Hand-over note: swivel caster wheel with parking brake, after the visit to the trolley builder

The customer builds workshop trolleys and wants a swivel caster for the front corners. We expect to make 200,000 a year.

**Load and use.** A full trolley weighs 400 kg on four wheels, so allow 100 kg each, at walking pace. One person must start it on level concrete with 200 N. The halls are indoors, with damp-mopped floors and no oil. Twine and strips of film lie about and wind round anything that turns. Nobody will regrease it.

**What it joins.** The rear corners keep their fixed casters, with 125 mm wheels and the mounting face 153 mm above the floor. Ours must match, within 2 mm unloaded. There are two frames, both 40 mm wide or more at the joint:
- a solid leg, tapped M12 x 1.75 right up to its face and 50 mm deep
- a 25 mm high tube with a 13 mm plain hole through it, and an M12 nut and washer on top

Fitters tighten to 25 Nm. On the tapped leg they can only get hold of the caster itself.

**Room.** It swings full circle under a flat deck. Everything must stay within 130 mm of the swing centre, and nothing may rise above the mounting face beside the joint, braked or not.

**Parking.** One foot action must stop both rolling and swinging. Two braked casters must hold the full trolley on a 1 in 20 ramp. A parked corner may slew 30 degrees at most before it holds. Putting the brake on or off may take no more than 150 N.

**Mass.** 1.4 kg at most, because the trolleys are lifted onto lorries.

**Our side.** We are an ordinary caster and hardware firm. Casting, turning, welding, moulding, presswork, heading, heat treatment and plating are in house or close by, and the usual stockists supply bearings, springs and fasteners.

---

**28 mm between tyre and frame**

The rear casters fix the 125 mm wheel and the 153 mm height. That leaves 28 mm above the tyre for a swivel bearing, a brake and a swivel lock, so the layout starts there.

The wheel must trail. I set the axle 41 mm behind the stem. A 55 mm trail would swing round more readily, but it moves everything behind it 14 mm back. The pedal tip, now about 117 mm from the stem, would reach 131 and break the 130 mm circle.

At 1,000 N the trail puts 41 Nm into the head. One ball row of 20.5 mm radius can't hold that, because the load falls outside the ring. With 23 balls, an even spread gives 1,000/23 + 2 x 41,000/(23 x 20.5) = 217 N at the rear and -130 N at the front, and balls can't pull. A ring wide enough to enclose the load would need a crown about 107 mm across. I use two rows instead. 23 balls of 5.5 mm run between cap and fork crown, and 17 more under the crown on a 15.4 mm radius hold its front up. The crown is then 66 mm across. I estimate 265 N on the hardest-pressed ball.

The lower race is a hat-shaped cup. Its boss rises through the crown to meet the cap, and its brim lies 16 mm under the mounting face. The head therefore uses 16 of the 28 mm, and the brake gets the rest.

**The joint to the frame**

The stem has a 28 mm collar that stands 0.5 mm proud of the cap, so the frame bears on the collar and not on the ball track. The wheel load tries to tip the collar about its rear edge, which pulls on the stem with 1,000 x (41 - 14)/14 = 1.9 kN. Tightening to 25 Nm gives about 25,000/(0.2 x 12) = 10 kN, so the collar stays seated.

A 25 mm tube, washer and nut take about 38 mm. The stem is 44.5 mm long, which leaves 6 mm for a key socket in the tip, to hold the stem against the nut. In a tapped leg the caster has to be its own spanner. A hexagon neck therefore keys cap and cup to the stem, and with the brake on the fork turns all three.

**One pedal, two locks**

A cam lever on the tread is the simplest brake, but it leaves the swivel free. It is also rigid: if it sinks 1.7 mm into new rubber, it has let go after 1.7 mm of wear. A friction lock on the swivel fails too. 25 Nm at 25 mm radius is 1,000 N, which greasy steel at 0.15 friction holds only with 6.7 kN of clamping.

So I hang a rocker on a cross rivet, 46 mm behind the stem. Its front carries two teeth, which rise into the cup's brim. Its rear is a sprung tongue with a ridged shoe, which goes down onto the tread. Sixteen gaps in the brim give a tooth every 22.5 degrees. At 25 Nm each tooth takes 500 N, and the cup's own teeth see about 210 MPa at the root.

The rocker hangs by short slots. If its teeth meet no gap, the front stays down, and the tongue lifts it in as the fork turns on.

If nothing gave, the shoe's rear ridge would reach about 4 mm into a new tread. The tongue bends about half of that and the rubber yields the rest, at an estimated 235 N. The tongue is 19 mm wide and 1.9 mm thick, and about 30 mm from root to shoe, so it sees 235 x 30/(19 x 1.9²/6) = 620 MPa. Plain S355 would yield. The rocker is C45, hardened and tempered, but the usual temper yields from about 490 MPa. Its drawing must call for a harder one, with a yield point safely above 620.

The pedal turns in eyes at the rocker's rear and works as a toggle. Its shoulders slide under the fork's back, climb a pressed ramp 2.3 mm high and drop behind the crest. The release lug then meets the end of its slot. A double torsion spring of 1.4 mm stainless wire lifts the rocker's rear when the brake is off.

**Fork and wheel**

The fork is one pressing of 2.28 mm S355: crown, legs and a tail that roofs the brake. A folded and welded fork would have to hold both ball tracks and the cross holes in line through the welding. At this volume I draw the shape, coin tracks and ramp, and pierce the holes and slot last. That asks for one sheet thickness and rounded corners.

A solid cast-iron wheel centre in the tyre's seat would be 64 cm³ and 460 g, and would bring the caster to about 1.5 kg. Two pressed discs of 1.21 mm DC01 weigh about 130 g. They stand back to back, wedge the natural-rubber tyre between their cones, and are held by a soft steel sleeve flared at both ends. Both discs come from one tool.

A plain bearing on the 15 mm bush would cost about 0.15 x 4,000 x 7.5/62.5 = 72 N of the 200 N push. Eight 4 mm rollers remove most of it. They run in a moulded comb between bush and sleeve, and loose plastic rings at the ends keep rollers and grease in. Pressed guards, 54 mm across, cover the hub against twine. They stand still with the bush.

The bush is 42 mm long and the legs stand 42.4 apart, so the wheel slides in and the axle nut draws the legs onto the bush. Balls, rollers, M8 bolt and lock nut are bought.

**Putting it together**

The head is built upside down: stem, cap, greased balls, fork, second row, cup. Riveting the stem clamps cup against cap and beds the balls in, which sets the play. Rocker, pedal and spring go into the tail as one group, and the cross rivet holds them. The discs are pressed into the tyre and the sleeve is flared. An end ring, cage, rollers, the other ring, bush and guards follow. The wheel goes between the legs last, with bolt and nut.

**Check against the brief**

- 100 kg: to be tested. I estimate 270 MPa in the cap, against 355. The rim discs are closer, at about 255 MPa in their troughs, and that relies on drawing having hardened them to about 300. A 300 N side push at full load would yield the trough's skin. That stays open: the discs need thicker sheet or a stronger steel, and the model still has 1.21 mm DC01. Tracks, bush and sleeve are unhardened and bed in by some hundredths.
- 125 mm wheel, 153 mm height: met, both as drawn.
- Both frames: met for size. The 25 Nm through the brake teeth is to be tested.
- 130 mm circle: met, about 117 mm with the pedal up and 120 mm as it passes level on its way down.
- Nothing above the mounting face: met. The highest point is the cap's ball track, 0.5 mm below. Of the brake, the release lug comes closest, 3.6 mm below with the brake on. Under a deck a toe can't reach the lug, so the pad has to be lifted.
- 150 N at the foot: to be tested. I estimate 50 N on and 85 N off.
- Ramp: missed on a worn tyre, to be tested on a new one. It needs 4,000/20/2 = 100 N per caster. At 0.7 friction the shoe holds 0.7 x 235 = 165 N on a new tyre. After 2 mm of wear the shoe force is down to about 100 N, and the caster falls short, so a parked trolley could roll away. Before release the rocker must swing further, as the shoe can't hang lower with the brake off, and a test must show that it still holds 100 N on a damp tyre worn to its limit. The model still has the shorter swing. On a new tyre that will cost pedal force and more stress in the tongue.
- Slewing: met, about 25 degrees at worst: 22.5 between gaps, and some 2 for the rocker's side play, as its front clears each wall by about 0.3 mm.
- 200 N starting push: to be tested.
- Mass: met, about 1.2 kg.
- Twine, damp and no regreasing: to be tested. The steel pressings are zinc plated, but the swivel head has no seal, only grease. If damp washes that out, the gaps from crown to cap and from crown to cup need seals, which aren't drawn.

One clearance is thinner than I like. The rocker clears the tyre by 2.0 mm as drawn, and by about 1.7 once the load takes up the play in the hub. Tyre run-out, pressing tolerances and the fork's bending have to be added up against that 1.7 mm before release. If they use it up, the rocker's floor and tongue must be drawn higher, and its swing lengthened to match.

design.py (build123d, millimetres) builds the pieces and their assembly, and ends with product, the parts list, where each made piece names the folder of its shop programs.

FILE: design.py
"""Swivel caster, 125 mm, with an M12 stem and a toggle brake that locks wheel and swivel."""
from math import cos, radians, sin, sqrt, tan

from build123d import *


# Main sizes. Outlines below are lists of corners, (x, y) or (x, y, radius).
WHEEL_R, OFFSET, HEIGHT = 62.5, 41, 153

# Swivel head: the upper balls run in a groove of the crown, the lower ones under its inner shoulder.
# The tracks run as pressed, in grease. The stroke that rivets the stem beds the balls into them, and so sets the play.
BALL_D, UPPER_R, UPPER_BALLS = 5.5, 20.5, 23
TRACK_R, BALL_PLAY, LOWER_BALLS, CROWN_HOLE = 2.85, 0.03, 17, 26.5
CAP_T, CAP_R, CAP_RISE, CAP_BEND, BRIM_ROUND = 2.28, 30, 2.8, 2, 0.6
FORK_T, CROWN_R, CROWN_Z = 2.28, 33, 146.5
CUP_T, CUP_R, CUP_BEND, CUP_TEETH, GAP_W, GAP_R = 1.9, 28.5, 1.9, 16, 5.4, 23.5
COLLAR_H = CAP_RISE + 0.5  # the frame bears on the collar and stays clear of the track
EDGE_R = TRACK_R + FORK_T
CAP_Z = HEIGHT - COLLAR_H - CAP_T
UPPER_Z = CAP_Z + CAP_RISE - BALL_PLAY - BALL_D / 2
GROOVE_Z = UPPER_Z - BALL_D / 2 - BALL_PLAY + TRACK_R
LOWER_R = UPPER_R - sqrt((TRACK_R + EDGE_R) ** 2 - (GROOVE_Z - CROWN_Z + EDGE_R) ** 2)
LOWER_Z = CROWN_Z - FORK_T - BALL_PLAY - BALL_D / 2
BEAD = CAP_RISE + TRACK_R * (sqrt(2) - 1)
CAP = [(0, 0), (UPPER_R - BEAD, 0, CAP_T + CAP_BEND), (UPPER_R, BEAD, TRACK_R), (UPPER_R + BEAD, 0, CAP_T + CAP_BEND), (CAP_R, 0)]
BOSS_R, CUP_DEPTH = LOWER_R - TRACK_R - CUP_T, CAP_Z - LOWER_Z + BALL_D / 2 + BALL_PLAY
CUP = [(0, CUP_DEPTH), (BOSS_R, CUP_DEPTH, CUP_BEND), (BOSS_R, 0, TRACK_R + CUP_T), (CUP_R, 0)]

# Stem: M12 x 1.75 to ISO 261. Its hexagon neck keys cap and lock cup, so with the brake on the fork screws it into a tapped leg (25 Nm).
# In a 13 mm hole, an ISO 2936 key in its tip holds it against the nut.
STEM_D, STEM_PITCH, STEM_L, RUN_OUT = 12, 1.75, 44.5, 2
RELIEF_D = 9.9  # passes the 10.1 mm crests of a tapped hole
COLLAR_D, NECK_AF, UPSET_D, UPSET_H, KEY_AF, KEY_DEPTH = 28, 13, 17, 2.5, 6.1, 6
SHANK_D = STEM_D - 0.65 * STEM_PITCH
NECK_Z, NECK_HOLE = -COLLAR_H - CAP_T - CUP_T, NECK_AF + 0.2

# Tyre, size 125/37.5-50, drawn as moulded: each rim disc sinks SQUEEZE into its seat
TYRE_W, SEAT_R = 37.5, 25
SQUEEZE, SIDE_Z, TREAD_Z = 0.7, 16, 11
SIDEWALL = [(37.2, TYRE_W / 2, 2), (41.3, TYRE_W / 2, 1.8), (42.4, 14.5), (43, 14.5), (43.5, SIDE_Z), (55, SIDE_Z), (59.8, 15, 1), (61.9, TREAD_Z)]
HATCHES, HATCH_R, HATCH_L, HATCH_W, HATCH_SLANT = 180, 46.4, 5.4, 0.6, 32
RINGS, RING_W, RING_DEPTH, PANEL, PANEL_W, PANEL_DEPTH = (50, 52, 54), 1.2, 0.5, (197, 245), 5.6, 0.3
RIM_R, RIM = 35.7, [(24, 0, 2.8), (31.8, 16.6, 2.2), (34.2, 16.6, 2), (36, 15.2)]

# Hub, roller bearing and axle. The soft sleeve is flared into a cone seat in each disc.
DISC_T, SLEEVE_D, SLEEVE_WALL, FLARE_Z, FLARE, CONE = 1.21, 26, 1.4, 15.6, 1.7, 30
DISC_HOLE, HUB_R = 26.4, 16.8
HUB_L, RING_D, RING_Z, RING_PLAY = 40, 29, 14.4, 0.3
BUSH_D, BUSH_L, GUARD_T, GUARD_GRIP, GUARD_H = 15, 42, 0.76, 0.1, 5.3
ROLLER_D, ROLLER_L, ROLLERS, CAGE_BASE, CAGE_WALL, CAGE_DRAFT = 4, 25.8, 8, 2.4, 3.2, 0.6
AXLE_D, AXLE_L, AXLE_THREAD, AXLE_AF, AXLE_HOLE, BUSH_BORE = 8, 60, 22, 13, 8.2, 8.2
SLOPE, SLEEVE_BORE = tan(radians(CONE)), SLEEVE_D - 2 * SLEEVE_WALL
LIP_R, SLEEVE_Z = SLEEVE_D / 2 + FLARE - SLEEVE_WALL * sin(radians(CONE)), FLARE_Z + FLARE * SLOPE + SLEEVE_WALL * cos(radians(CONE))
ROLLER_R, CAGE_Z = (BUSH_D + SLEEVE_BORE) / 4, -(ROLLER_L + CAGE_BASE) / 2
CONE_Z = FLARE_Z - DISC_T / cos(radians(CONE))
DISC = [(SLEEVE_D / 2, CONE_Z), (HUB_R, CONE_Z + (HUB_R - SLEEVE_D / 2) * SLOPE, 1.4), (18.7, 0, 3.8), *RIM]
COLLAR_R = (BUSH_D - GUARD_GRIP) / 2 + GUARD_T
GUARD = [(COLLAR_R, -GUARD_H), (COLLAR_R, 0, 0.8), (14.5, 0, 2), (19.3, -2.5, 2), (23, -2.5, 3), (25.8, -GUARD_H, 1.8), (27, -GUARD_H)]

# Fork: drawn as far as FORM_X and FORM_Z, then trimmed to its side outline
LEG_PLAY = 0.2  # a side, to slide the wheel in; the axle nut draws the legs onto the bush
LEG_Y = BUSH_L / 2 + LEG_PLAY + FORK_T
BACK_Z, BACK_X, BACK_SLOPE, BACK_R, BLEND_R = 143, 46.7, 11.5, 150, 4
FORM_X, FORM_Z = 100, 40
FORK_SIDE = [(-34, 150), (-34, 139.5), (-31.4, 139.5, 2), (36.6, 39, 14.3), (52.6, 59, 14.3), (47.2, 117.8, 9), (89.3, 119.8, 9), (91.6, 150)]
# A ramp is pressed down into the back: the pedal climbs it, and snaps in behind its crest against the end of the slot
RAMP_X, RAMP_H, RAMP_SLOPE, RAMP_Y = 33.6, 2.3, 30, 12
SLOT = [(54.5, 10, 1), (71, 10, 1), (71, 5.5, 1), (85, 5.5, 1)]

# Brake rocker, drawn about the rivet: a stiff pan with two teeth for the lock cup, two arms for the pedal, and a sprung tongue whose
# ridged shoe follows the tread as it wears. It hangs on the rivet by slots: where the teeth meet no gap its front stays down,
# and the tongue lifts them in as the fork swivels on.
PIVOT, RIVET_D, RIVET_HOLE, HEAD_D, HEAD_H = (46, 0, 133), 4.5, 4.7, 8, 2.7
ROCKER_T, ROCKER_BEND, ROCKER_PLAY, ROCKER_SWING, FLOAT, FLOAT_ANGLE = 1.9, 2.85, 1, 13.1, 1.9, 75
NOSE_X, NOSE_R, NOSE_FLARE, FLOOR_Z, PAN_X, RIM_Z = -22, 7, 1.1, -6, 8, -1.5
TOOTH_W, TOOTH_PITCH, TOOTH_Z = 4.2, 10, 1.3
ROOT_X, TONGUE_Y, PAN_Y, SHOE_Y, TONGUE_FLEX = -7, 9.5, 15, 11, 3.8
KNUCKLE_X, KNUCKLE_Z, EYE_D, EAR_R, SEAT_D = 36.5, -6.7, 4.6, 4.4, 2.3
ARM_Y, MID_R, MID_Z = LEG_Y - FORK_T - ROCKER_PLAY, ROCKER_BEND + ROCKER_T / 2, FLOOR_Z + ROCKER_T / 2
WALL_Z = FLOOR_Z + ROCKER_T + ROCKER_BEND
TONGUE = [(ROOT_X, MID_Z), (12, MID_Z, MID_R), (16.8, -8.9, MID_R), (22, -8.7, MID_R), (26, -13.5, MID_R), (37, -9)]
RELIEF = [(40, PAN_Y), (ROOT_X, PAN_Y, 2.7), (ROOT_X, TONGUE_Y, 2.7), (6, TONGUE_Y, 6), (11, SHOE_Y, 6), (28, SHOE_Y, 4), (34.6, 7.7, 1), (34.6, 0), (40, 0)]
EAR_X, EAR_Z = KNUCKLE_X + EAR_R, KNUCKLE_Z + EAR_R
ROCKER_SIDE = [(NOSE_X - 1, FLOOR_Z - 1), (5, FLOOR_Z - 1), (5, WALL_Z, 2.5), (9.5, WALL_Z, 3), (24, -9, 10), (EAR_X, EAR_Z - 2 * EAR_R - 0.6, 4.2),
               (EAR_X, EAR_Z, 4.2), (24.5, EAR_Z, 3), (19, 2.4, 5), (0, 6.2, 8), (-12, 3, 3), (-16, RIM_Z, 2), (-19, RIM_Z, 1), (-19, TOOTH_Z), (NOSE_X - 1, TOOTH_Z)]

# Pedal, drawn about its pivot tabs: release lug, toggle arm with two shoulders, flat knee, shank and curved pad.
# Tabs and shoulders are tumbled round at their edges and run in grease
PEDAL_T, PEDAL_BEND, PEDAL_SWING = 1.9, 2.85, 48
PEDAL_W, HEEL_X, TAB_W, TAB_L, STOP_W, TOGGLE_TILT, TOGGLE_L = 36, -4, 4, 2.3, 2.9, 70, 6.4
LUG_W, LUG_ROOT, LUG_HEAD_W, LUG_HEAD_L, LUG_CORNER = 10, 0.6, 18, 8, 2
KNEE_X, KNEE, SHANK_L, PAD_R, PAD, TIP_L, PAD_CORNER = 2.2, 39, 4.5, 92, 17, 2.2, 8
LUG, LUG_L = 53, 14.2
# The stop tabs end so far behind the shoulders: their lower corners lie on the rocker's arms when the pedal is up
STOP_BACK = TOGGLE_L + (PEDAL_BEND + PEDAL_T / 2 - (PEDAL_BEND + PEDAL_T) * cos(radians(TOGGLE_TILT)) - EAR_R) / sin(radians(TOGGLE_TILT))

# Return spring: two coils on the rivet, PRELOAD degrees tighter than they are wound. Its bail lies under the fork's back, its hooks lift the rocker's arms.
WIRE_D, COIL_R, COIL_PITCH, COILS, COIL_Y, PRELOAD = 1.4, 3.25, 1.5, 3, 14.5, 21
BAIL_L, BAIL_RISE, LEG_L, LEG_DROP, WIRE_BEND = 11.5, 19.6, 14, 14, 2.8
WIND, HOOK_L = 360 * COILS + LEG_DROP - BAIL_RISE, ARM_Y + 0.3 - COIL_Y - WIRE_BEND
BAIL_Y = COIL_Y - COIL_PITCH * WIND / 360
SEAT = Vector(LEG_L, COIL_R - (SEAT_D - WIRE_D) / 2).rotate(Axis.Z, -LEG_DROP)


def rounded_line(corners, close=False):
    radii = [c[2] if len(c) > 2 else 0 for c in corners]
    return FilletPolyline([c[:2] for c in corners], radius=radii if close else radii[1:-1], close=close)


def outline(corners):
    with BuildSketch() as sketch:
        with BuildLine():
            rounded_line(corners, close=True)
        make_face()
    return sketch.sketch


def both_sides(half):
    return [(x, -y, *radius) for x, y, *radius in half] + half[::-1]


def dish(corners, thickness):
    """A round pressing: its underside runs outward through the corners."""
    with BuildPart() as part:
        with BuildSketch(Plane.XZ):
            with BuildLine():
                rounded_line(corners)
                offset(amount=thickness, side=Side.LEFT)
            make_face()
        revolve()
    return part.part


def hexagon(across_flats):
    with BuildSketch() as sketch:
        RegularPolygon(across_flats / 2, 6, major_radius=False)
    return sketch.sketch


def ramp(inset):
    """The dent in the fork's back, about its middle: a V with a round bottom and round ends."""
    radius = TRACK_R + inset
    with BuildPart() as dent:
        with BuildSketch(Plane.XY.offset(-RAMP_H - inset)):
            SlotCenterToCenter(2 * RAMP_Y, 0.2 + 2 * radius * tan(radians(RAMP_SLOPE / 2)), rotation=90)
        extrude(amount=RAMP_H + 1, taper=RAMP_SLOPE - 90)
        fillet(dent.edges().group_by(Axis.Z)[0], radius)
    return dent.part


def fork_form(inset):
    """The drawn shape of the fork, solid, so far under its outer face."""
    top, knee_x = BACK_Z - inset, BACK_X - inset * tan(radians(BACK_SLOPE / 2))
    end_z = top - (FORM_X - knee_x) * tan(radians(BACK_SLOPE))
    with BuildPart() as form:
        # Legs and tail
        with BuildSketch(Plane.XZ):
            add(outline([(0, FORM_Z), (FORM_X, FORM_Z), (FORM_X, end_z), (knee_x, top, BACK_R - inset), (0, top)]))
        extrude(amount=LEG_Y - inset, both=True)
        fillet([e for e in form.edges() if e.center().Z > end_z and 1 < e.center().X < FORM_X - 1 and abs(e.center().Y) > 1], EDGE_R - inset)
        # Ramp
        back = form.part
        dent = Location((BACK_X, 0, BACK_Z), (0, BACK_SLOPE, 0)) * Pos(RAMP_X, 0, 0) * ramp(inset)
        add(dent, mode=Mode.SUBTRACT)
        fillet(new_edges(back, dent, combined=form.part), EDGE_R - inset)
        # Crown, blended into them
        with BuildSketch(Plane.XZ):
            add(outline([(0, FORM_Z), (CROWN_R - inset, FORM_Z), (CROWN_R - inset, CROWN_Z - inset, EDGE_R - inset), (0, CROWN_Z - inset)]))
        tail = form.part
        crown = revolve(mode=Mode.PRIVATE)
        add(crown)
        fillet([e for e in new_edges(tail, crown, combined=form.part) if e.center().Z > FORM_Z + 1], BLEND_R + inset)
        # Ball groove
        with Locations((0, 0, GROOVE_Z)):
            Torus(UPPER_R, TRACK_R + inset, rotation=(0, 0, 180), mode=Mode.SUBTRACT)
        fillet(form.edges(Select.NEW).filter_by(GeomType.CIRCLE).filter_by_position(Axis.Z, CROWN_Z - inset - 0.1, HEIGHT), EDGE_R - inset)
    return form.part


def make_fork():
    with BuildPart() as fork:
        add(fork_form(0))
        add(fork_form(FORK_T), mode=Mode.SUBTRACT)
        # Trim
        with BuildSketch(Plane.XZ):
            add(outline(FORK_SIDE))
        extrude(amount=CROWN_R + 1, both=True, mode=Mode.INTERSECT)
        # Crown hole, and the slot for the release lug
        with BuildSketch(Plane.XY.offset(HEIGHT)):
            Circle(CROWN_HOLE / 2)
            add(outline(both_sides(SLOT)))
        extrude(amount=-HEIGHT, mode=Mode.SUBTRACT)
        # Axle and rivet holes
        with BuildSketch(Plane.XZ):
            with Locations((OFFSET, WHEEL_R)):
                Circle(AXLE_HOLE / 2)
            with Locations((PIVOT[0], PIVOT[2])):
                Circle(RIVET_HOLE / 2)
        extrude(amount=CROWN_R, both=True, mode=Mode.SUBTRACT)
    return fork.part


def make_cap():
    # The bead is the upper track; the middle is sunk for the collar
    with BuildPart() as cap:
        add(dish(CAP, CAP_T))
        fillet(cap.edges().filter_by(GeomType.CIRCLE).group_by(SortBy.LENGTH)[-1], BRIM_ROUND)
        extrude(hexagon(NECK_HOLE), amount=CAP_T, both=True, mode=Mode.SUBTRACT)
    return cap.part


def make_lock_cup():
    """Lower track, with the teeth of the swivel lock round its brim."""
    with BuildPart() as cup:
        add(dish(CUP, CUP_T))
        with BuildSketch():
            add(hexagon(NECK_HOLE))
            with PolarLocations(GAP_R, CUP_TEETH, start_angle=180 / CUP_TEETH):
                RectangleRounded(10, GAP_W, 1, align=(Align.MIN, Align.CENTER))
        extrude(amount=CUP_DEPTH + CUP_T, mode=Mode.SUBTRACT)
    return cup.part


def make_stem(tail_d=UPSET_D, tail_h=UPSET_H, tail_round=1.5):
    """As riveted; z = 0 is the mounting face."""
    with BuildPart() as stem:
        with BuildSketch(Plane.XZ):
            add(outline([(0, -COLLAR_H), (COLLAR_D / 2, -COLLAR_H, 0.4), (COLLAR_D / 2, 0, 0.4), (RELIEF_D / 2, 0, 0.2), (RELIEF_D / 2, RUN_OUT + 0.6),
                         (STEM_D / 2, RUN_OUT + 0.6), (STEM_D / 2, STEM_L - 1), (STEM_D / 2 - 1, STEM_L), (0, STEM_L)]))
            add(outline([(0, NECK_Z - tail_h), (tail_d / 2, NECK_Z - tail_h, tail_round), (tail_d / 2, NECK_Z), (0, NECK_Z)]))
        revolve()
        with BuildSketch(Plane.XY.offset(NECK_Z)):
            add(hexagon(NECK_AF))
        extrude(amount=CAP_T + CUP_T)
        with BuildSketch(Plane.XY.offset(STEM_L)):
            add(hexagon(KEY_AF))
        extrude(amount=-KEY_DEPTH, mode=Mode.SUBTRACT)
    return stem.part


def pan_form(inset, end_x=PAN_X, floor_z=FLOOR_Z):
    """The pressed front of the rocker, solid, so far under its outer face."""
    with BuildPart() as form:
        with BuildSketch(Plane.XY.offset(floor_z + inset)):
            add(outline(both_sides([(NOSE_X, ARM_Y + NOSE_FLARE, NOSE_R), (ROOT_X + 3, ARM_Y, 30), (end_x + inset, ARM_Y)])))
            if inset:
                offset(amount=-inset)
        extrude(amount=10 - floor_z - inset)
        fillet(form.edges().group_by(Axis.Z)[0].sort_by(Axis.X)[:-1], ROCKER_BEND + ROCKER_T - inset)
    return form.part


def rivet_slot():
    with BuildSketch() as slot:
        with PolarLocations(FLOAT / 2, 1, FLOAT_ANGLE):
            SlotCenterToCenter(FLOAT, RIVET_HOLE)
    return slot.sketch


def make_rocker():
    with BuildPart() as rocker:
        # Pan and arms
        add(pan_form(0))
        add(pan_form(ROCKER_T), mode=Mode.SUBTRACT)
        with Locations([(PAN_X, side * (ARM_Y - ROCKER_T / 2), 0) for side in (-1, 1)]):
            Box(EAR_X, ROCKER_T, 30, align=(Align.MIN, Align.CENTER, Align.CENTER))
        with BuildSketch(Plane.XZ):
            add(outline(ROCKER_SIDE))
        extrude(amount=LEG_Y, both=True, mode=Mode.INTERSECT)
        # Tongue and shoe, cut free of both
        with BuildSketch(Plane.XZ):
            with BuildLine():
                rounded_line(TONGUE)
            trace(line_width=ROCKER_T)
        extrude(amount=SHOE_Y + 1, both=True)
        with BuildSketch():
            add(outline(RELIEF))
            mirror(about=Plane.XZ)
        extrude(amount=20, both=True, mode=Mode.SUBTRACT)
        # Two teeth, which straddle one of the cup's
        with BuildSketch(Plane.YZ.offset(NOSE_X)) as gaps:
            with Locations((0, RIM_Z)):
                Rectangle(2 * LEG_Y, 10, align=(Align.CENTER, Align.MIN))
            with GridLocations(TOOTH_PITCH, 0, 2, 1):
                Rectangle(TOOTH_W, 20, mode=Mode.SUBTRACT)
            fillet(gaps.vertices().group_by(Axis.Y)[0], 0.8)
        extrude(amount=NOSE_R - 2, mode=Mode.SUBTRACT)
        # Slots for the rivet, seats for the spring's hooks, eyes for the pedal
        with BuildSketch(Plane.XZ):
            add(rivet_slot())
            with Locations(SEAT):
                Circle(SEAT_D / 2)
            with Locations((KNUCKLE_X, KNUCKLE_Z)):
                Circle(EYE_D / 2)
        extrude(amount=LEG_Y, both=True, mode=Mode.SUBTRACT)
    return rocker.part


def pedal_line():
    """Middle of the sheet from end to end, and the place of the shoulders on it."""
    bend = PEDAL_BEND + PEDAL_T / 2
    with BuildLine() as line:
        flat = Line((HEEL_X, 0), (KNEE_X, 0))
        knee = JernArc(flat @ 1, (1, 0), bend, KNEE)
        shank = PolarLine(knee @ 1, SHANK_L, KNEE)
        pad = JernArc(shank @ 1, shank % 1, PAD_R, -PAD)
        PolarLine(pad @ 1, TIP_L, KNEE - PAD)
        heel = JernArc(flat @ 0, (-1, 0), bend, -TOGGLE_TILT)
        toggle = PolarLine(heel @ 1, TOGGLE_L + LUG_ROOT, 180 - TOGGLE_TILT)
        neck = JernArc(toggle @ 1, toggle % 1, bend, LUG)
        PolarLine(neck @ 1, LUG_L, 180 - TOGGLE_TILT + LUG)
    return line.wire(), Location(heel @ 1 + toggle % 0 * TOGGLE_L, 180 - TOGGLE_TILT)


def make_pedal():
    line, shoulder = pedal_line()
    with BuildSketch() as side:
        trace(line, PEDAL_T)
    # Seen from the side: the lug's neck, the body as far as the shoulders, the tabs, and the lug's head
    with BuildSketch() as body:
        add(side.sketch)
        with Locations(shoulder):
            Rectangle(30, 30, align=(Align.MIN, Align.CENTER), mode=Mode.SUBTRACT)
    with BuildSketch() as tabs:
        Rectangle(TAB_W, PEDAL_T)
        with Locations(shoulder * Pos(STOP_W / 2 - STOP_BACK, 0)):
            Rectangle(STOP_W, PEDAL_T)
    with BuildSketch() as head:
        with Locations(min(line @ 0, line @ 1, key=lambda end: end.X)):
            Rectangle(2 * LUG_HEAD_L, 2 * PEDAL_T, rotation=LUG - TOGGLE_TILT)
        add(side.sketch, mode=Mode.INTERSECT)
    with BuildPart() as pedal:
        for view, width in (side, LUG_W), (body, PEDAL_W), (tabs, PEDAL_W + 2 * TAB_L), (head, LUG_HEAD_W):
            with BuildSketch(Plane.XZ):
                add(view.sketch)
            extrude(amount=width / 2, both=True)
        corners = pedal.edges().filter_by(lambda edge: abs(edge.length - PEDAL_T) < 0.01).group_by(Axis.X)
        fillet(corners[0], LUG_CORNER)
        fillet(corners[-1], PAD_CORNER)
    return pedal.part


def spring_path():
    """Middle of the wire for one half, about z: hook, leg, coil, and the bail as far as its middle."""
    with BuildLine() as path:
        helix = Helix(COIL_PITCH, COIL_Y - BAIL_Y, COIL_R, center=(0, 0, -COIL_Y), mode=Mode.PRIVATE)
        coil = add(helix.rotate(Axis.Z, 90 - LEG_DROP)).edge()
        rear, front = Vector(1, 0).rotate(Axis.Z, -LEG_DROP), Vector(-1, 0).rotate(Axis.Z, -BAIL_RISE)
        hook, bail = coil @ 0 + rear * LEG_L, coil @ 1 + front * BAIL_L
        FilletPolyline(hook - (0, 0, WIRE_BEND + HOOK_L), hook, coil @ 0, radius=WIRE_BEND)
        FilletPolyline(coil @ 1, bail, (bail.X, bail.Y, 0), radius=WIRE_BEND)
    return path.wire()


def make_spring():
    path = spring_path()
    with BuildPart() as spring:
        with BuildSketch(Plane(path @ 0, z_dir=path % 0)):
            Circle(WIRE_D / 2)
        sweep(path=path)
        mirror(about=Plane.XY)
    return spring.part

def make_tyre():
    bore_z = RIM[1][1] * (SEAT_R - RIM[0][0]) / (RIM[1][0] - RIM[0][0])
    seat = [(r, z + SQUEEZE, *radius) for r, z, *radius in [(SEAT_R, bore_z), *RIM[1:]]]
    with BuildPart() as tyre:
        with BuildSketch(Plane.XZ):
            with BuildLine():
                side = rounded_line([(SEAT_R, 0), *seat, *SIDEWALL])
                TangentArc((WHEEL_R, 0), side @ 1, tangent=(0, 1))
                Line((SEAT_R, 0), (WHEEL_R, 0))
            make_face()
        revolve()
        # Band of slanting V grooves
        with Locations((0, 0, SIDE_Z)), PolarLocations(HATCH_R, HATCHES), Locations(Rotation(0, 0, HATCH_SLANT)):
            Box(HATCH_L, HATCH_W, HATCH_W, rotation=(45, 0, 0), mode=Mode.SUBTRACT)
        # Ring grooves, which stop at the sunk panel for the size mark
        with BuildSketch(Plane.XZ.rotated((0, 0, PANEL[1]))):
            with Locations([(r, SIDE_Z) for r in RINGS]):
                Trapezoid(RING_W, RING_DEPTH, 50, rotation=180, align=(Align.CENTER, Align.MIN))
        revolve(revolution_arc=360 - PANEL[1] + PANEL[0], mode=Mode.SUBTRACT)
        with BuildSketch(Plane.XY.offset(SIDE_Z)):
            SlotArc(Edge.make_circle(RINGS[1], start_angle=PANEL[0], end_angle=PANEL[1]), PANEL_W)
        extrude(amount=-PANEL_DEPTH, mode=Mode.SUBTRACT)
        mirror(about=Plane.XY)
    return tyre.part

def make_rim_disc():
    with BuildPart() as disc:
        add(dish(DISC, DISC_T))
        Cylinder(RIM_R, TYRE_W, mode=Mode.INTERSECT)
        Cylinder(DISC_HOLE / 2, TYRE_W, mode=Mode.SUBTRACT)
    return disc.part


def make_thread_guard():
    # Its collar is pressed onto the bush, which keeps the wheel's loose pieces together
    return dish(GUARD, GUARD_T)


def make_hub_sleeve():
    """As flared over the discs."""
    half = [(SLEEVE_D / 2, FLARE_Z, SLEEVE_WALL), (SLEEVE_D / 2 + FLARE, FLARE_Z + FLARE * SLOPE)]
    return dish(both_sides(half[::-1]), SLEEVE_WALL)


def make_end_ring():
    """Thrust washer and roller stop; it lies loose in the sleeve's flare, under the thread guard."""
    r, bore = (SLEEVE_BORE - RING_PLAY) / 2, COLLAR_R + 0.3
    with BuildPart() as ring:
        with BuildSketch(Plane.XZ):
            add(outline([(bore, RING_Z), (r - 0.1, RING_Z), (r, SLEEVE_Z - (LIP_R - r) * SLOPE, 2), (LIP_R, SLEEVE_Z),
                         (RING_D / 2, SLEEVE_Z), (RING_D / 2 - 0.05, HUB_L / 2, 0.4), (bore + 0.1, HUB_L / 2, 1)]))
        revolve()
    return ring.part


def make_roller_cage():
    length, draft = CAGE_BASE + ROLLER_L, tan(radians(CAGE_DRAFT))
    inner, outer, pocket = ROLLER_R - CAGE_WALL / 2, ROLLER_R + CAGE_WALL / 2, ROLLER_D / 2 + 0.15
    with BuildPart() as cage:
        with BuildSketch(Plane.XZ):
            Polygon((inner, 0), (outer, 0), (outer - length * draft, length), (inner + length * draft, length), align=None)
        revolve()
        # A pocket for each roller, open at the far end
        with BuildSketch(Plane.XZ):
            add(outline([(0, 0), (pocket, 0, 0.6), (pocket + length * draft, length), (0, length)]))
        pin = revolve(mode=Mode.PRIVATE)
        with Locations((0, 0, CAGE_BASE)), PolarLocations(ROLLER_R, ROLLERS):
            add(pin, rotation=(0, 0, 90), mode=Mode.SUBTRACT)
    return cage.part


def make_bush():
    with BuildPart() as bush:
        Cylinder(BUSH_D / 2, BUSH_L)
        Hole(BUSH_BORE / 2)
    return bush.part


def make_roller():
    with BuildPart() as roller:
        Cylinder(ROLLER_D / 2, ROLLER_L)
        chamfer(roller.edges().filter_by(GeomType.CIRCLE), 0.3)
    return roller.part


def make_ball():
    with BuildPart() as ball:
        Sphere(BALL_D / 2)
    return ball.part


def hexagon_head(height):
    with BuildPart() as head:
        extrude(hexagon(AXLE_AF), amount=height)
        with BuildSketch(Plane.XZ):
            r = AXLE_AF / 2
            Polygon((0, 0), (r, 0), (r + 1.1, 0.8), (r + 1.1, height - 0.8), (r, height), (0, height), align=None)
        revolve(mode=Mode.INTERSECT)
    return head.part


def make_axle_bolt():
    """Hexagon bolt with an indented head."""
    with BuildPart() as bolt:
        add(hexagon_head(5.3))
        with BuildSketch(Plane.XZ):
            Polygon((0, 5.1), (1.5, 4.5), (4.8, 4.5), (5.3, 5.3), (0, 5.3), align=None)
        revolve(mode=Mode.SUBTRACT)
        Cylinder(AXLE_D / 2, AXLE_L, align=(Align.CENTER, Align.CENTER, Align.MAX))
        chamfer(bolt.edges().sort_by(Axis.Z)[0], 0.6)
    return bolt.part


def make_lock_nut():
    with BuildPart() as nut:
        add(hexagon_head(6.8))
        with Locations((0, 0, 8)):
            Cone(6.1, 5.2, 2.4)
        Hole(AXLE_D / 2)
    return nut.part


def make_pivot_rivet(tail=0):
    """Round-head rivet, as set; with a tail."""
    with BuildPart() as rivet:
        with BuildSketch(Plane.XZ):
            with BuildLine():
                side = Polyline((0, HEAD_H), (0, -LEG_Y), (RIVET_D / 2, -LEG_Y), (RIVET_D / 2, 0), (HEAD_D / 2, 0))
                TangentArc(side @ 0, side @ 1, tangent=(1, 0))
            make_face()
        revolve()
        if tail:
            extrude(rivet.faces().sort_by(Axis.Z)[0], amount=LEG_Y + tail)
            chamfer(rivet.edges().sort_by(Axis.Z)[0], 0.8)
        else:
            mirror(about=Plane.XY.offset(-LEG_Y))
    return rivet.part


if __name__ == "__main__":
    AXLE, KNUCKLE = (OFFSET, 0, WHEEL_R), tuple(Vector(PIVOT) + (KNUCKLE_X, 0, KNUCKLE_Z))
    near, far = Location(AXLE, (90, 0, 0)), Location(AXLE, (-90, 0, 0))
    on_rivet = Location(PIVOT, (90, 0, 0))
    ball, roller, disc, ring, guard = make_ball(), make_roller(), make_rim_disc(), make_end_ring(), make_thread_guard()
    assembly = Compound(children=[
        Location((0, 0, HEIGHT)) * make_stem(),  # Stem-1
        Location((0, 0, CAP_Z)) * make_cap(),  # Cap-1
        Location((0, 0, CAP_Z - CUP_DEPTH - CUP_T)) * make_lock_cup(),  # Lock cup-1
        *[Location((0, 0, UPPER_Z)) * place * ball for place in PolarLocations(UPPER_R, UPPER_BALLS, -90)],  # Ball
        *[Location((0, 0, LOWER_Z)) * place * ball for place in PolarLocations(LOWER_R, LOWER_BALLS)],  # Ball
        Location() * make_fork(),  # Fork-1
        Location(PIVOT) * make_rocker(),  # Rocker-1
        Location(KNUCKLE) * make_pedal(),  # Pedal-1
        on_rivet * make_spring(),  # Return spring-1
        on_rivet * Location((0, 0, LEG_Y)) * make_pivot_rivet(),  # Pivot rivet-1
        near * make_tyre(),  # Tyre-1
        *[side * disc for side in (near, far)],  # Rim disc
        near * make_hub_sleeve(),  # Hub sleeve-1
        *[side * ring for side in (near, far)],  # End ring
        near * Location((0, 0, CAGE_Z)) * make_roller_cage(),  # Roller cage-1
        *[near * Location((0, 0, CAGE_BASE / 2 + 0.1)) * place * roller for place in PolarLocations(ROLLER_R, ROLLERS)],  # Roller
        near * make_bush(),  # Bush-1
        *[side * Location((0, 0, BUSH_L / 2 - GUARD_T)) * guard for side in (near, far)],  # Thread guard
        near * Location((0, 0, LEG_Y), (0, 0, 30)) * make_axle_bolt(),  # Axle bolt-1
        far * Location((0, 0, LEG_Y), (0, 0, 30)) * make_lock_nut(),  # Lock nut-1
    ])

    strong, plated = "structural steel S355", "zinc steel"
    upper = [f"Ball-{n + 1}" for n in range(UPPER_BALLS)]
    lower = [f"Ball-{UPPER_BALLS + n + 1}" for n in range(LOWER_BALLS)]
    rollers = [f"Roller-{n + 1}" for n in range(ROLLERS)]
    legs = [list((on_rivet * Location(spring_path() @ end)).position) for end in (0, 1)]
    cage_ratio = SLEEVE_BORE / (SLEEVE_BORE + BUSH_D)
    UP, DOWN, NEAR, FAR = [0, 0, 1], [0, 0, -1], [0, -1, 0], [0, 1, 0]
    product = {
        "name": "Swivel caster 125 mm with M12 stem and total-lock brake",
        "yearly": 200000,
        "pieces": {
            "Stem": {"folder": "stem", "material": "cold-heading steel C10C", "finish": plated, "set": True,
                     "threads": [{"male": True, "d": STEM_D, "pitch": STEM_PITCH, "from": [0, 0, RUN_OUT], "to": [0, 0, STEM_L]}]},
            "Cap": {"folder": "cap", "material": strong, "finish": plated},
            "Lock cup": {"folder": "lock_cup", "material": strong, "finish": plated},
            "Ball": {"bought": f"BALL {BALL_D}"},
            "Fork": {"folder": "fork", "material": strong, "finish": plated},
            # Rocker and pedal are formed in annealed strip, then hardened and tempered
            "Rocker": {"folder": "rocker", "material": "steel C45", "finish": plated},
            "Pedal": {"folder": "pedal", "material": "steel C45", "finish": plated},
            "Return spring": {"folder": "return_spring", "material": "stainless spring steel 301", "finish": "stainless steel", "flexible": True},
            "Pivot rivet": {"folder": "pivot_rivet", "material": "cold-heading steel C10C", "finish": plated, "set": True},
            "Tyre": {"folder": "tyre", "material": "rubber NR", "finish": "black rubber"},
            "Rim disc": {"folder": "rim_disc", "material": "steel DC01", "finish": plated},
            "Hub sleeve": {"folder": "hub_sleeve", "material": "mild steel S235", "finish": plated, "set": True},
            "End ring": {"folder": "end_ring", "material": "PP", "finish": "black plastic"},
            "Roller cage": {"folder": "roller_cage", "material": "PA6", "finish": "white plastic"},
            "Roller": {"bought": f"needle roller {ROLLER_D} x {ROLLER_L}, DIN 5402, hardened and ground", "material": "bearing steel 100Cr6", "finish": "steel", "grams": 2.5},
            "Bush": {"folder": "bush", "material": strong, "finish": plated},
            "Thread guard": {"folder": "thread_guard", "material": "steel DC01", "finish": plated},
            "Axle bolt": {"bought": f"indented hexagon bolt M{AXLE_D}x{AXLE_L}, class 8.8, zinc plated", "material": "bolt steel 23MnB4", "finish": plated, "grams": 29,
                          "threads": [{"male": True, "d": AXLE_D, "pitch": 1.25, "from": [0, 0, AXLE_THREAD - AXLE_L], "to": [0, 0, -AXLE_L]}]},
            "Lock nut": {"bought": f"ISO10511 M{AXLE_D}", "finish": plated},
        },
        # The balls roll round at about half the fork's speed, the rollers spin in their cage and the end rings float
        "bodies": {
            "head": ["Stem-1", "Cap-1", "Lock cup-1"],
            "fork": ["Fork-1", *upper, *lower, "Pivot rivet-1", "Return spring-1", "Bush-1", "Thread guard-1", "Thread guard-2", "Axle bolt-1", "Lock nut-1"],
            "wheel": ["Tyre-1", "Rim disc-1", "Rim disc-2", "Hub sleeve-1", "End ring-1", "End ring-2"],
            "cage": ["Roller cage-1", *rollers],
            "rocker": ["Rocker-1"],
            "pedal": ["Pedal-1"],
        },
        "joins": [
            ["Stem-1", "Lock cup-1", "stake"],  # the riveted end clamps cup and cap against the collar
            ["Pivot rivet-1", "Fork-1", "stake"],
            *[["Bush-1", f"Thread guard-{n}", "press"] for n in (1, 2)],
            *[["Hub sleeve-1", f"Rim disc-{n}", "stake"] for n in (1, 2)],  # flared over the discs
            *[["Tyre-1", f"Rim disc-{n}", "press"] for n in (1, 2)],  # wedged between the cones of the two discs
        ],
        "joints": [
            {"name": "swivel", "type": "hinge", "on": "head", "moves": "fork", "at": [0, 0, UPPER_Z], "axis": UP},
            {"name": "wheel", "type": "hinge", "on": "fork", "moves": "wheel", "at": AXLE, "axis": FAR},
            # The cage has no pivot of its own: the rollers carry it round
            {"name": "cage", "type": "hinge", "on": "fork", "moves": "cage", "at": AXLE, "axis": FAR},
            {"name": "rocker", "type": "hinge", "on": "fork", "moves": "rocker", "at": PIVOT, "axis": FAR, "range": [0, ROCKER_SWING]},
            # No tight fit holds the pedal: behind the ramp's crest, tongue and spring press it against the end of the slot
            {"name": "pedal", "type": "hinge", "on": "rocker", "moves": "pedal", "at": KNUCKLE, "axis": FAR, "range": [0, PEDAL_SWING], "holds_by": ["Pedal-1", "Fork-1"]},
        ],
        # The spring keeps the pedal's shoulders against the fork's back
        "followers": [{"joint": "rocker", "between": ["Pedal-1", "Fork-1"], "toward": -1}],
        "stops": [{"joint": "pedal", "at": 0, "between": ["Pedal-1", "Rocker-1"]}, {"joint": "pedal", "at": PEDAL_SWING, "between": ["Pedal-1", "Fork-1"]}],
        # The tongue bends along its whole length; on a new tyre its tail just meets the pedal's knee, which backs it under a hard stamp
        "limbs": [{"name": "tongue", "of": "Rocker-1", "box": [[ROOT_X, -SHOE_Y - 1, -15], [KNUCKLE_X, SHOE_Y + 1, WALL_Z]],
                   "at": list(Vector(PIVOT) + (ROOT_X, 0, MID_Z)), "axis": NEAR, "range": [0, TONGUE_FLEX], "after": {"pedal": PEDAL_SWING}}],
        "springs": [{"copy": "Return spring-1", "from": ["rocker", legs[0]], "to": ["fork", legs[1]]}],
        # The head is built upside down, and each row of balls is poured into grease at once
        "order": [
            {"put": ["Stem-1"]},
            {"put": ["Cap-1"], "from": DOWN, "travel": 20},
            *[{"put": upper[n::3], "from": DOWN, "travel": 20} for n in range(3)],
            {"put": ["Fork-1"], "from": DOWN, "travel": 30},
            *[{"put": lower[n::3], "from": DOWN, "travel": 110} for n in range(3)],
            {"put": ["Lock cup-1"], "from": DOWN, "travel": 110},
            {"group": "brake", "steps": [
                {"put": ["Rocker-1"]},
                {"put": ["Pedal-1"], "from": UP, "travel": 20},  # the arms spring apart over its tabs
                {"put": ["Return spring-1"], "from": UP, "travel": 20}]},  # its legs are pinched in, and hook into the arms
            {"put": ["@brake"], "from": DOWN, "travel": 110},
            {"put": ["Pivot rivet-1"], "from": NEAR, "travel": 70},
            {"group": "wheel", "steps": [
                {"put": ["Tyre-1"]},
                {"put": ["Rim disc-1"], "from": NEAR, "travel": 30},
                {"put": ["Rim disc-2"], "from": FAR, "travel": 30},
                {"put": ["Hub sleeve-1"], "from": NEAR, "travel": 50},
                {"put": ["End ring-2"], "from": FAR, "travel": 15},
                {"put": ["Roller cage-1"], "from": NEAR, "travel": 45},
                {"put": rollers, "from": NEAR, "travel": 45},
                {"put": ["End ring-1"], "from": NEAR, "travel": 15},
                {"put": ["Bush-1"], "from": NEAR, "travel": 50},
                {"put": ["Thread guard-1"], "from": NEAR, "travel": 15},
                {"put": ["Thread guard-2"], "from": FAR, "travel": 15}]},
            {"put": ["@wheel"], "from": DOWN, "travel": 90},
            {"put": ["Axle bolt-1"], "from": NEAR, "travel": 70},
            {"put": ["Lock nut-1"], "from": FAR, "travel": 20},
        ],
        "show": [
            {"move": {"wheel": -360, "cage": -360 * cage_ratio}, "seconds": 1.2},
            {"move": {"swivel": 360, "wheel": -720, "cage": -720 * cage_ratio}, "seconds": 2.4},
            {"move": {"pedal": PEDAL_SWING}, "seconds": 1.4},
            {"move": {"pedal": 0}, "seconds": 1},
        ],
        "carries": [{"on": ["Tyre-1"], "newtons": 1000, "way": UP}],
        "stands": False,
        "mounted": ["Stem-1"],
        "part_of": "trolley",
        "spec": {"grams": 1180, "size": [None, None, HEIGHT + STEM_L], "mates": [["Stem-1", "M12"]],
                 "work": [{"drive": "pedal", "by": "foot", "out": "rocker", "travel": ROCKER_SWING, "newtons": 6500}],
                 "loads": [{"joint": "pedal", "newtons": 450}]},
    }
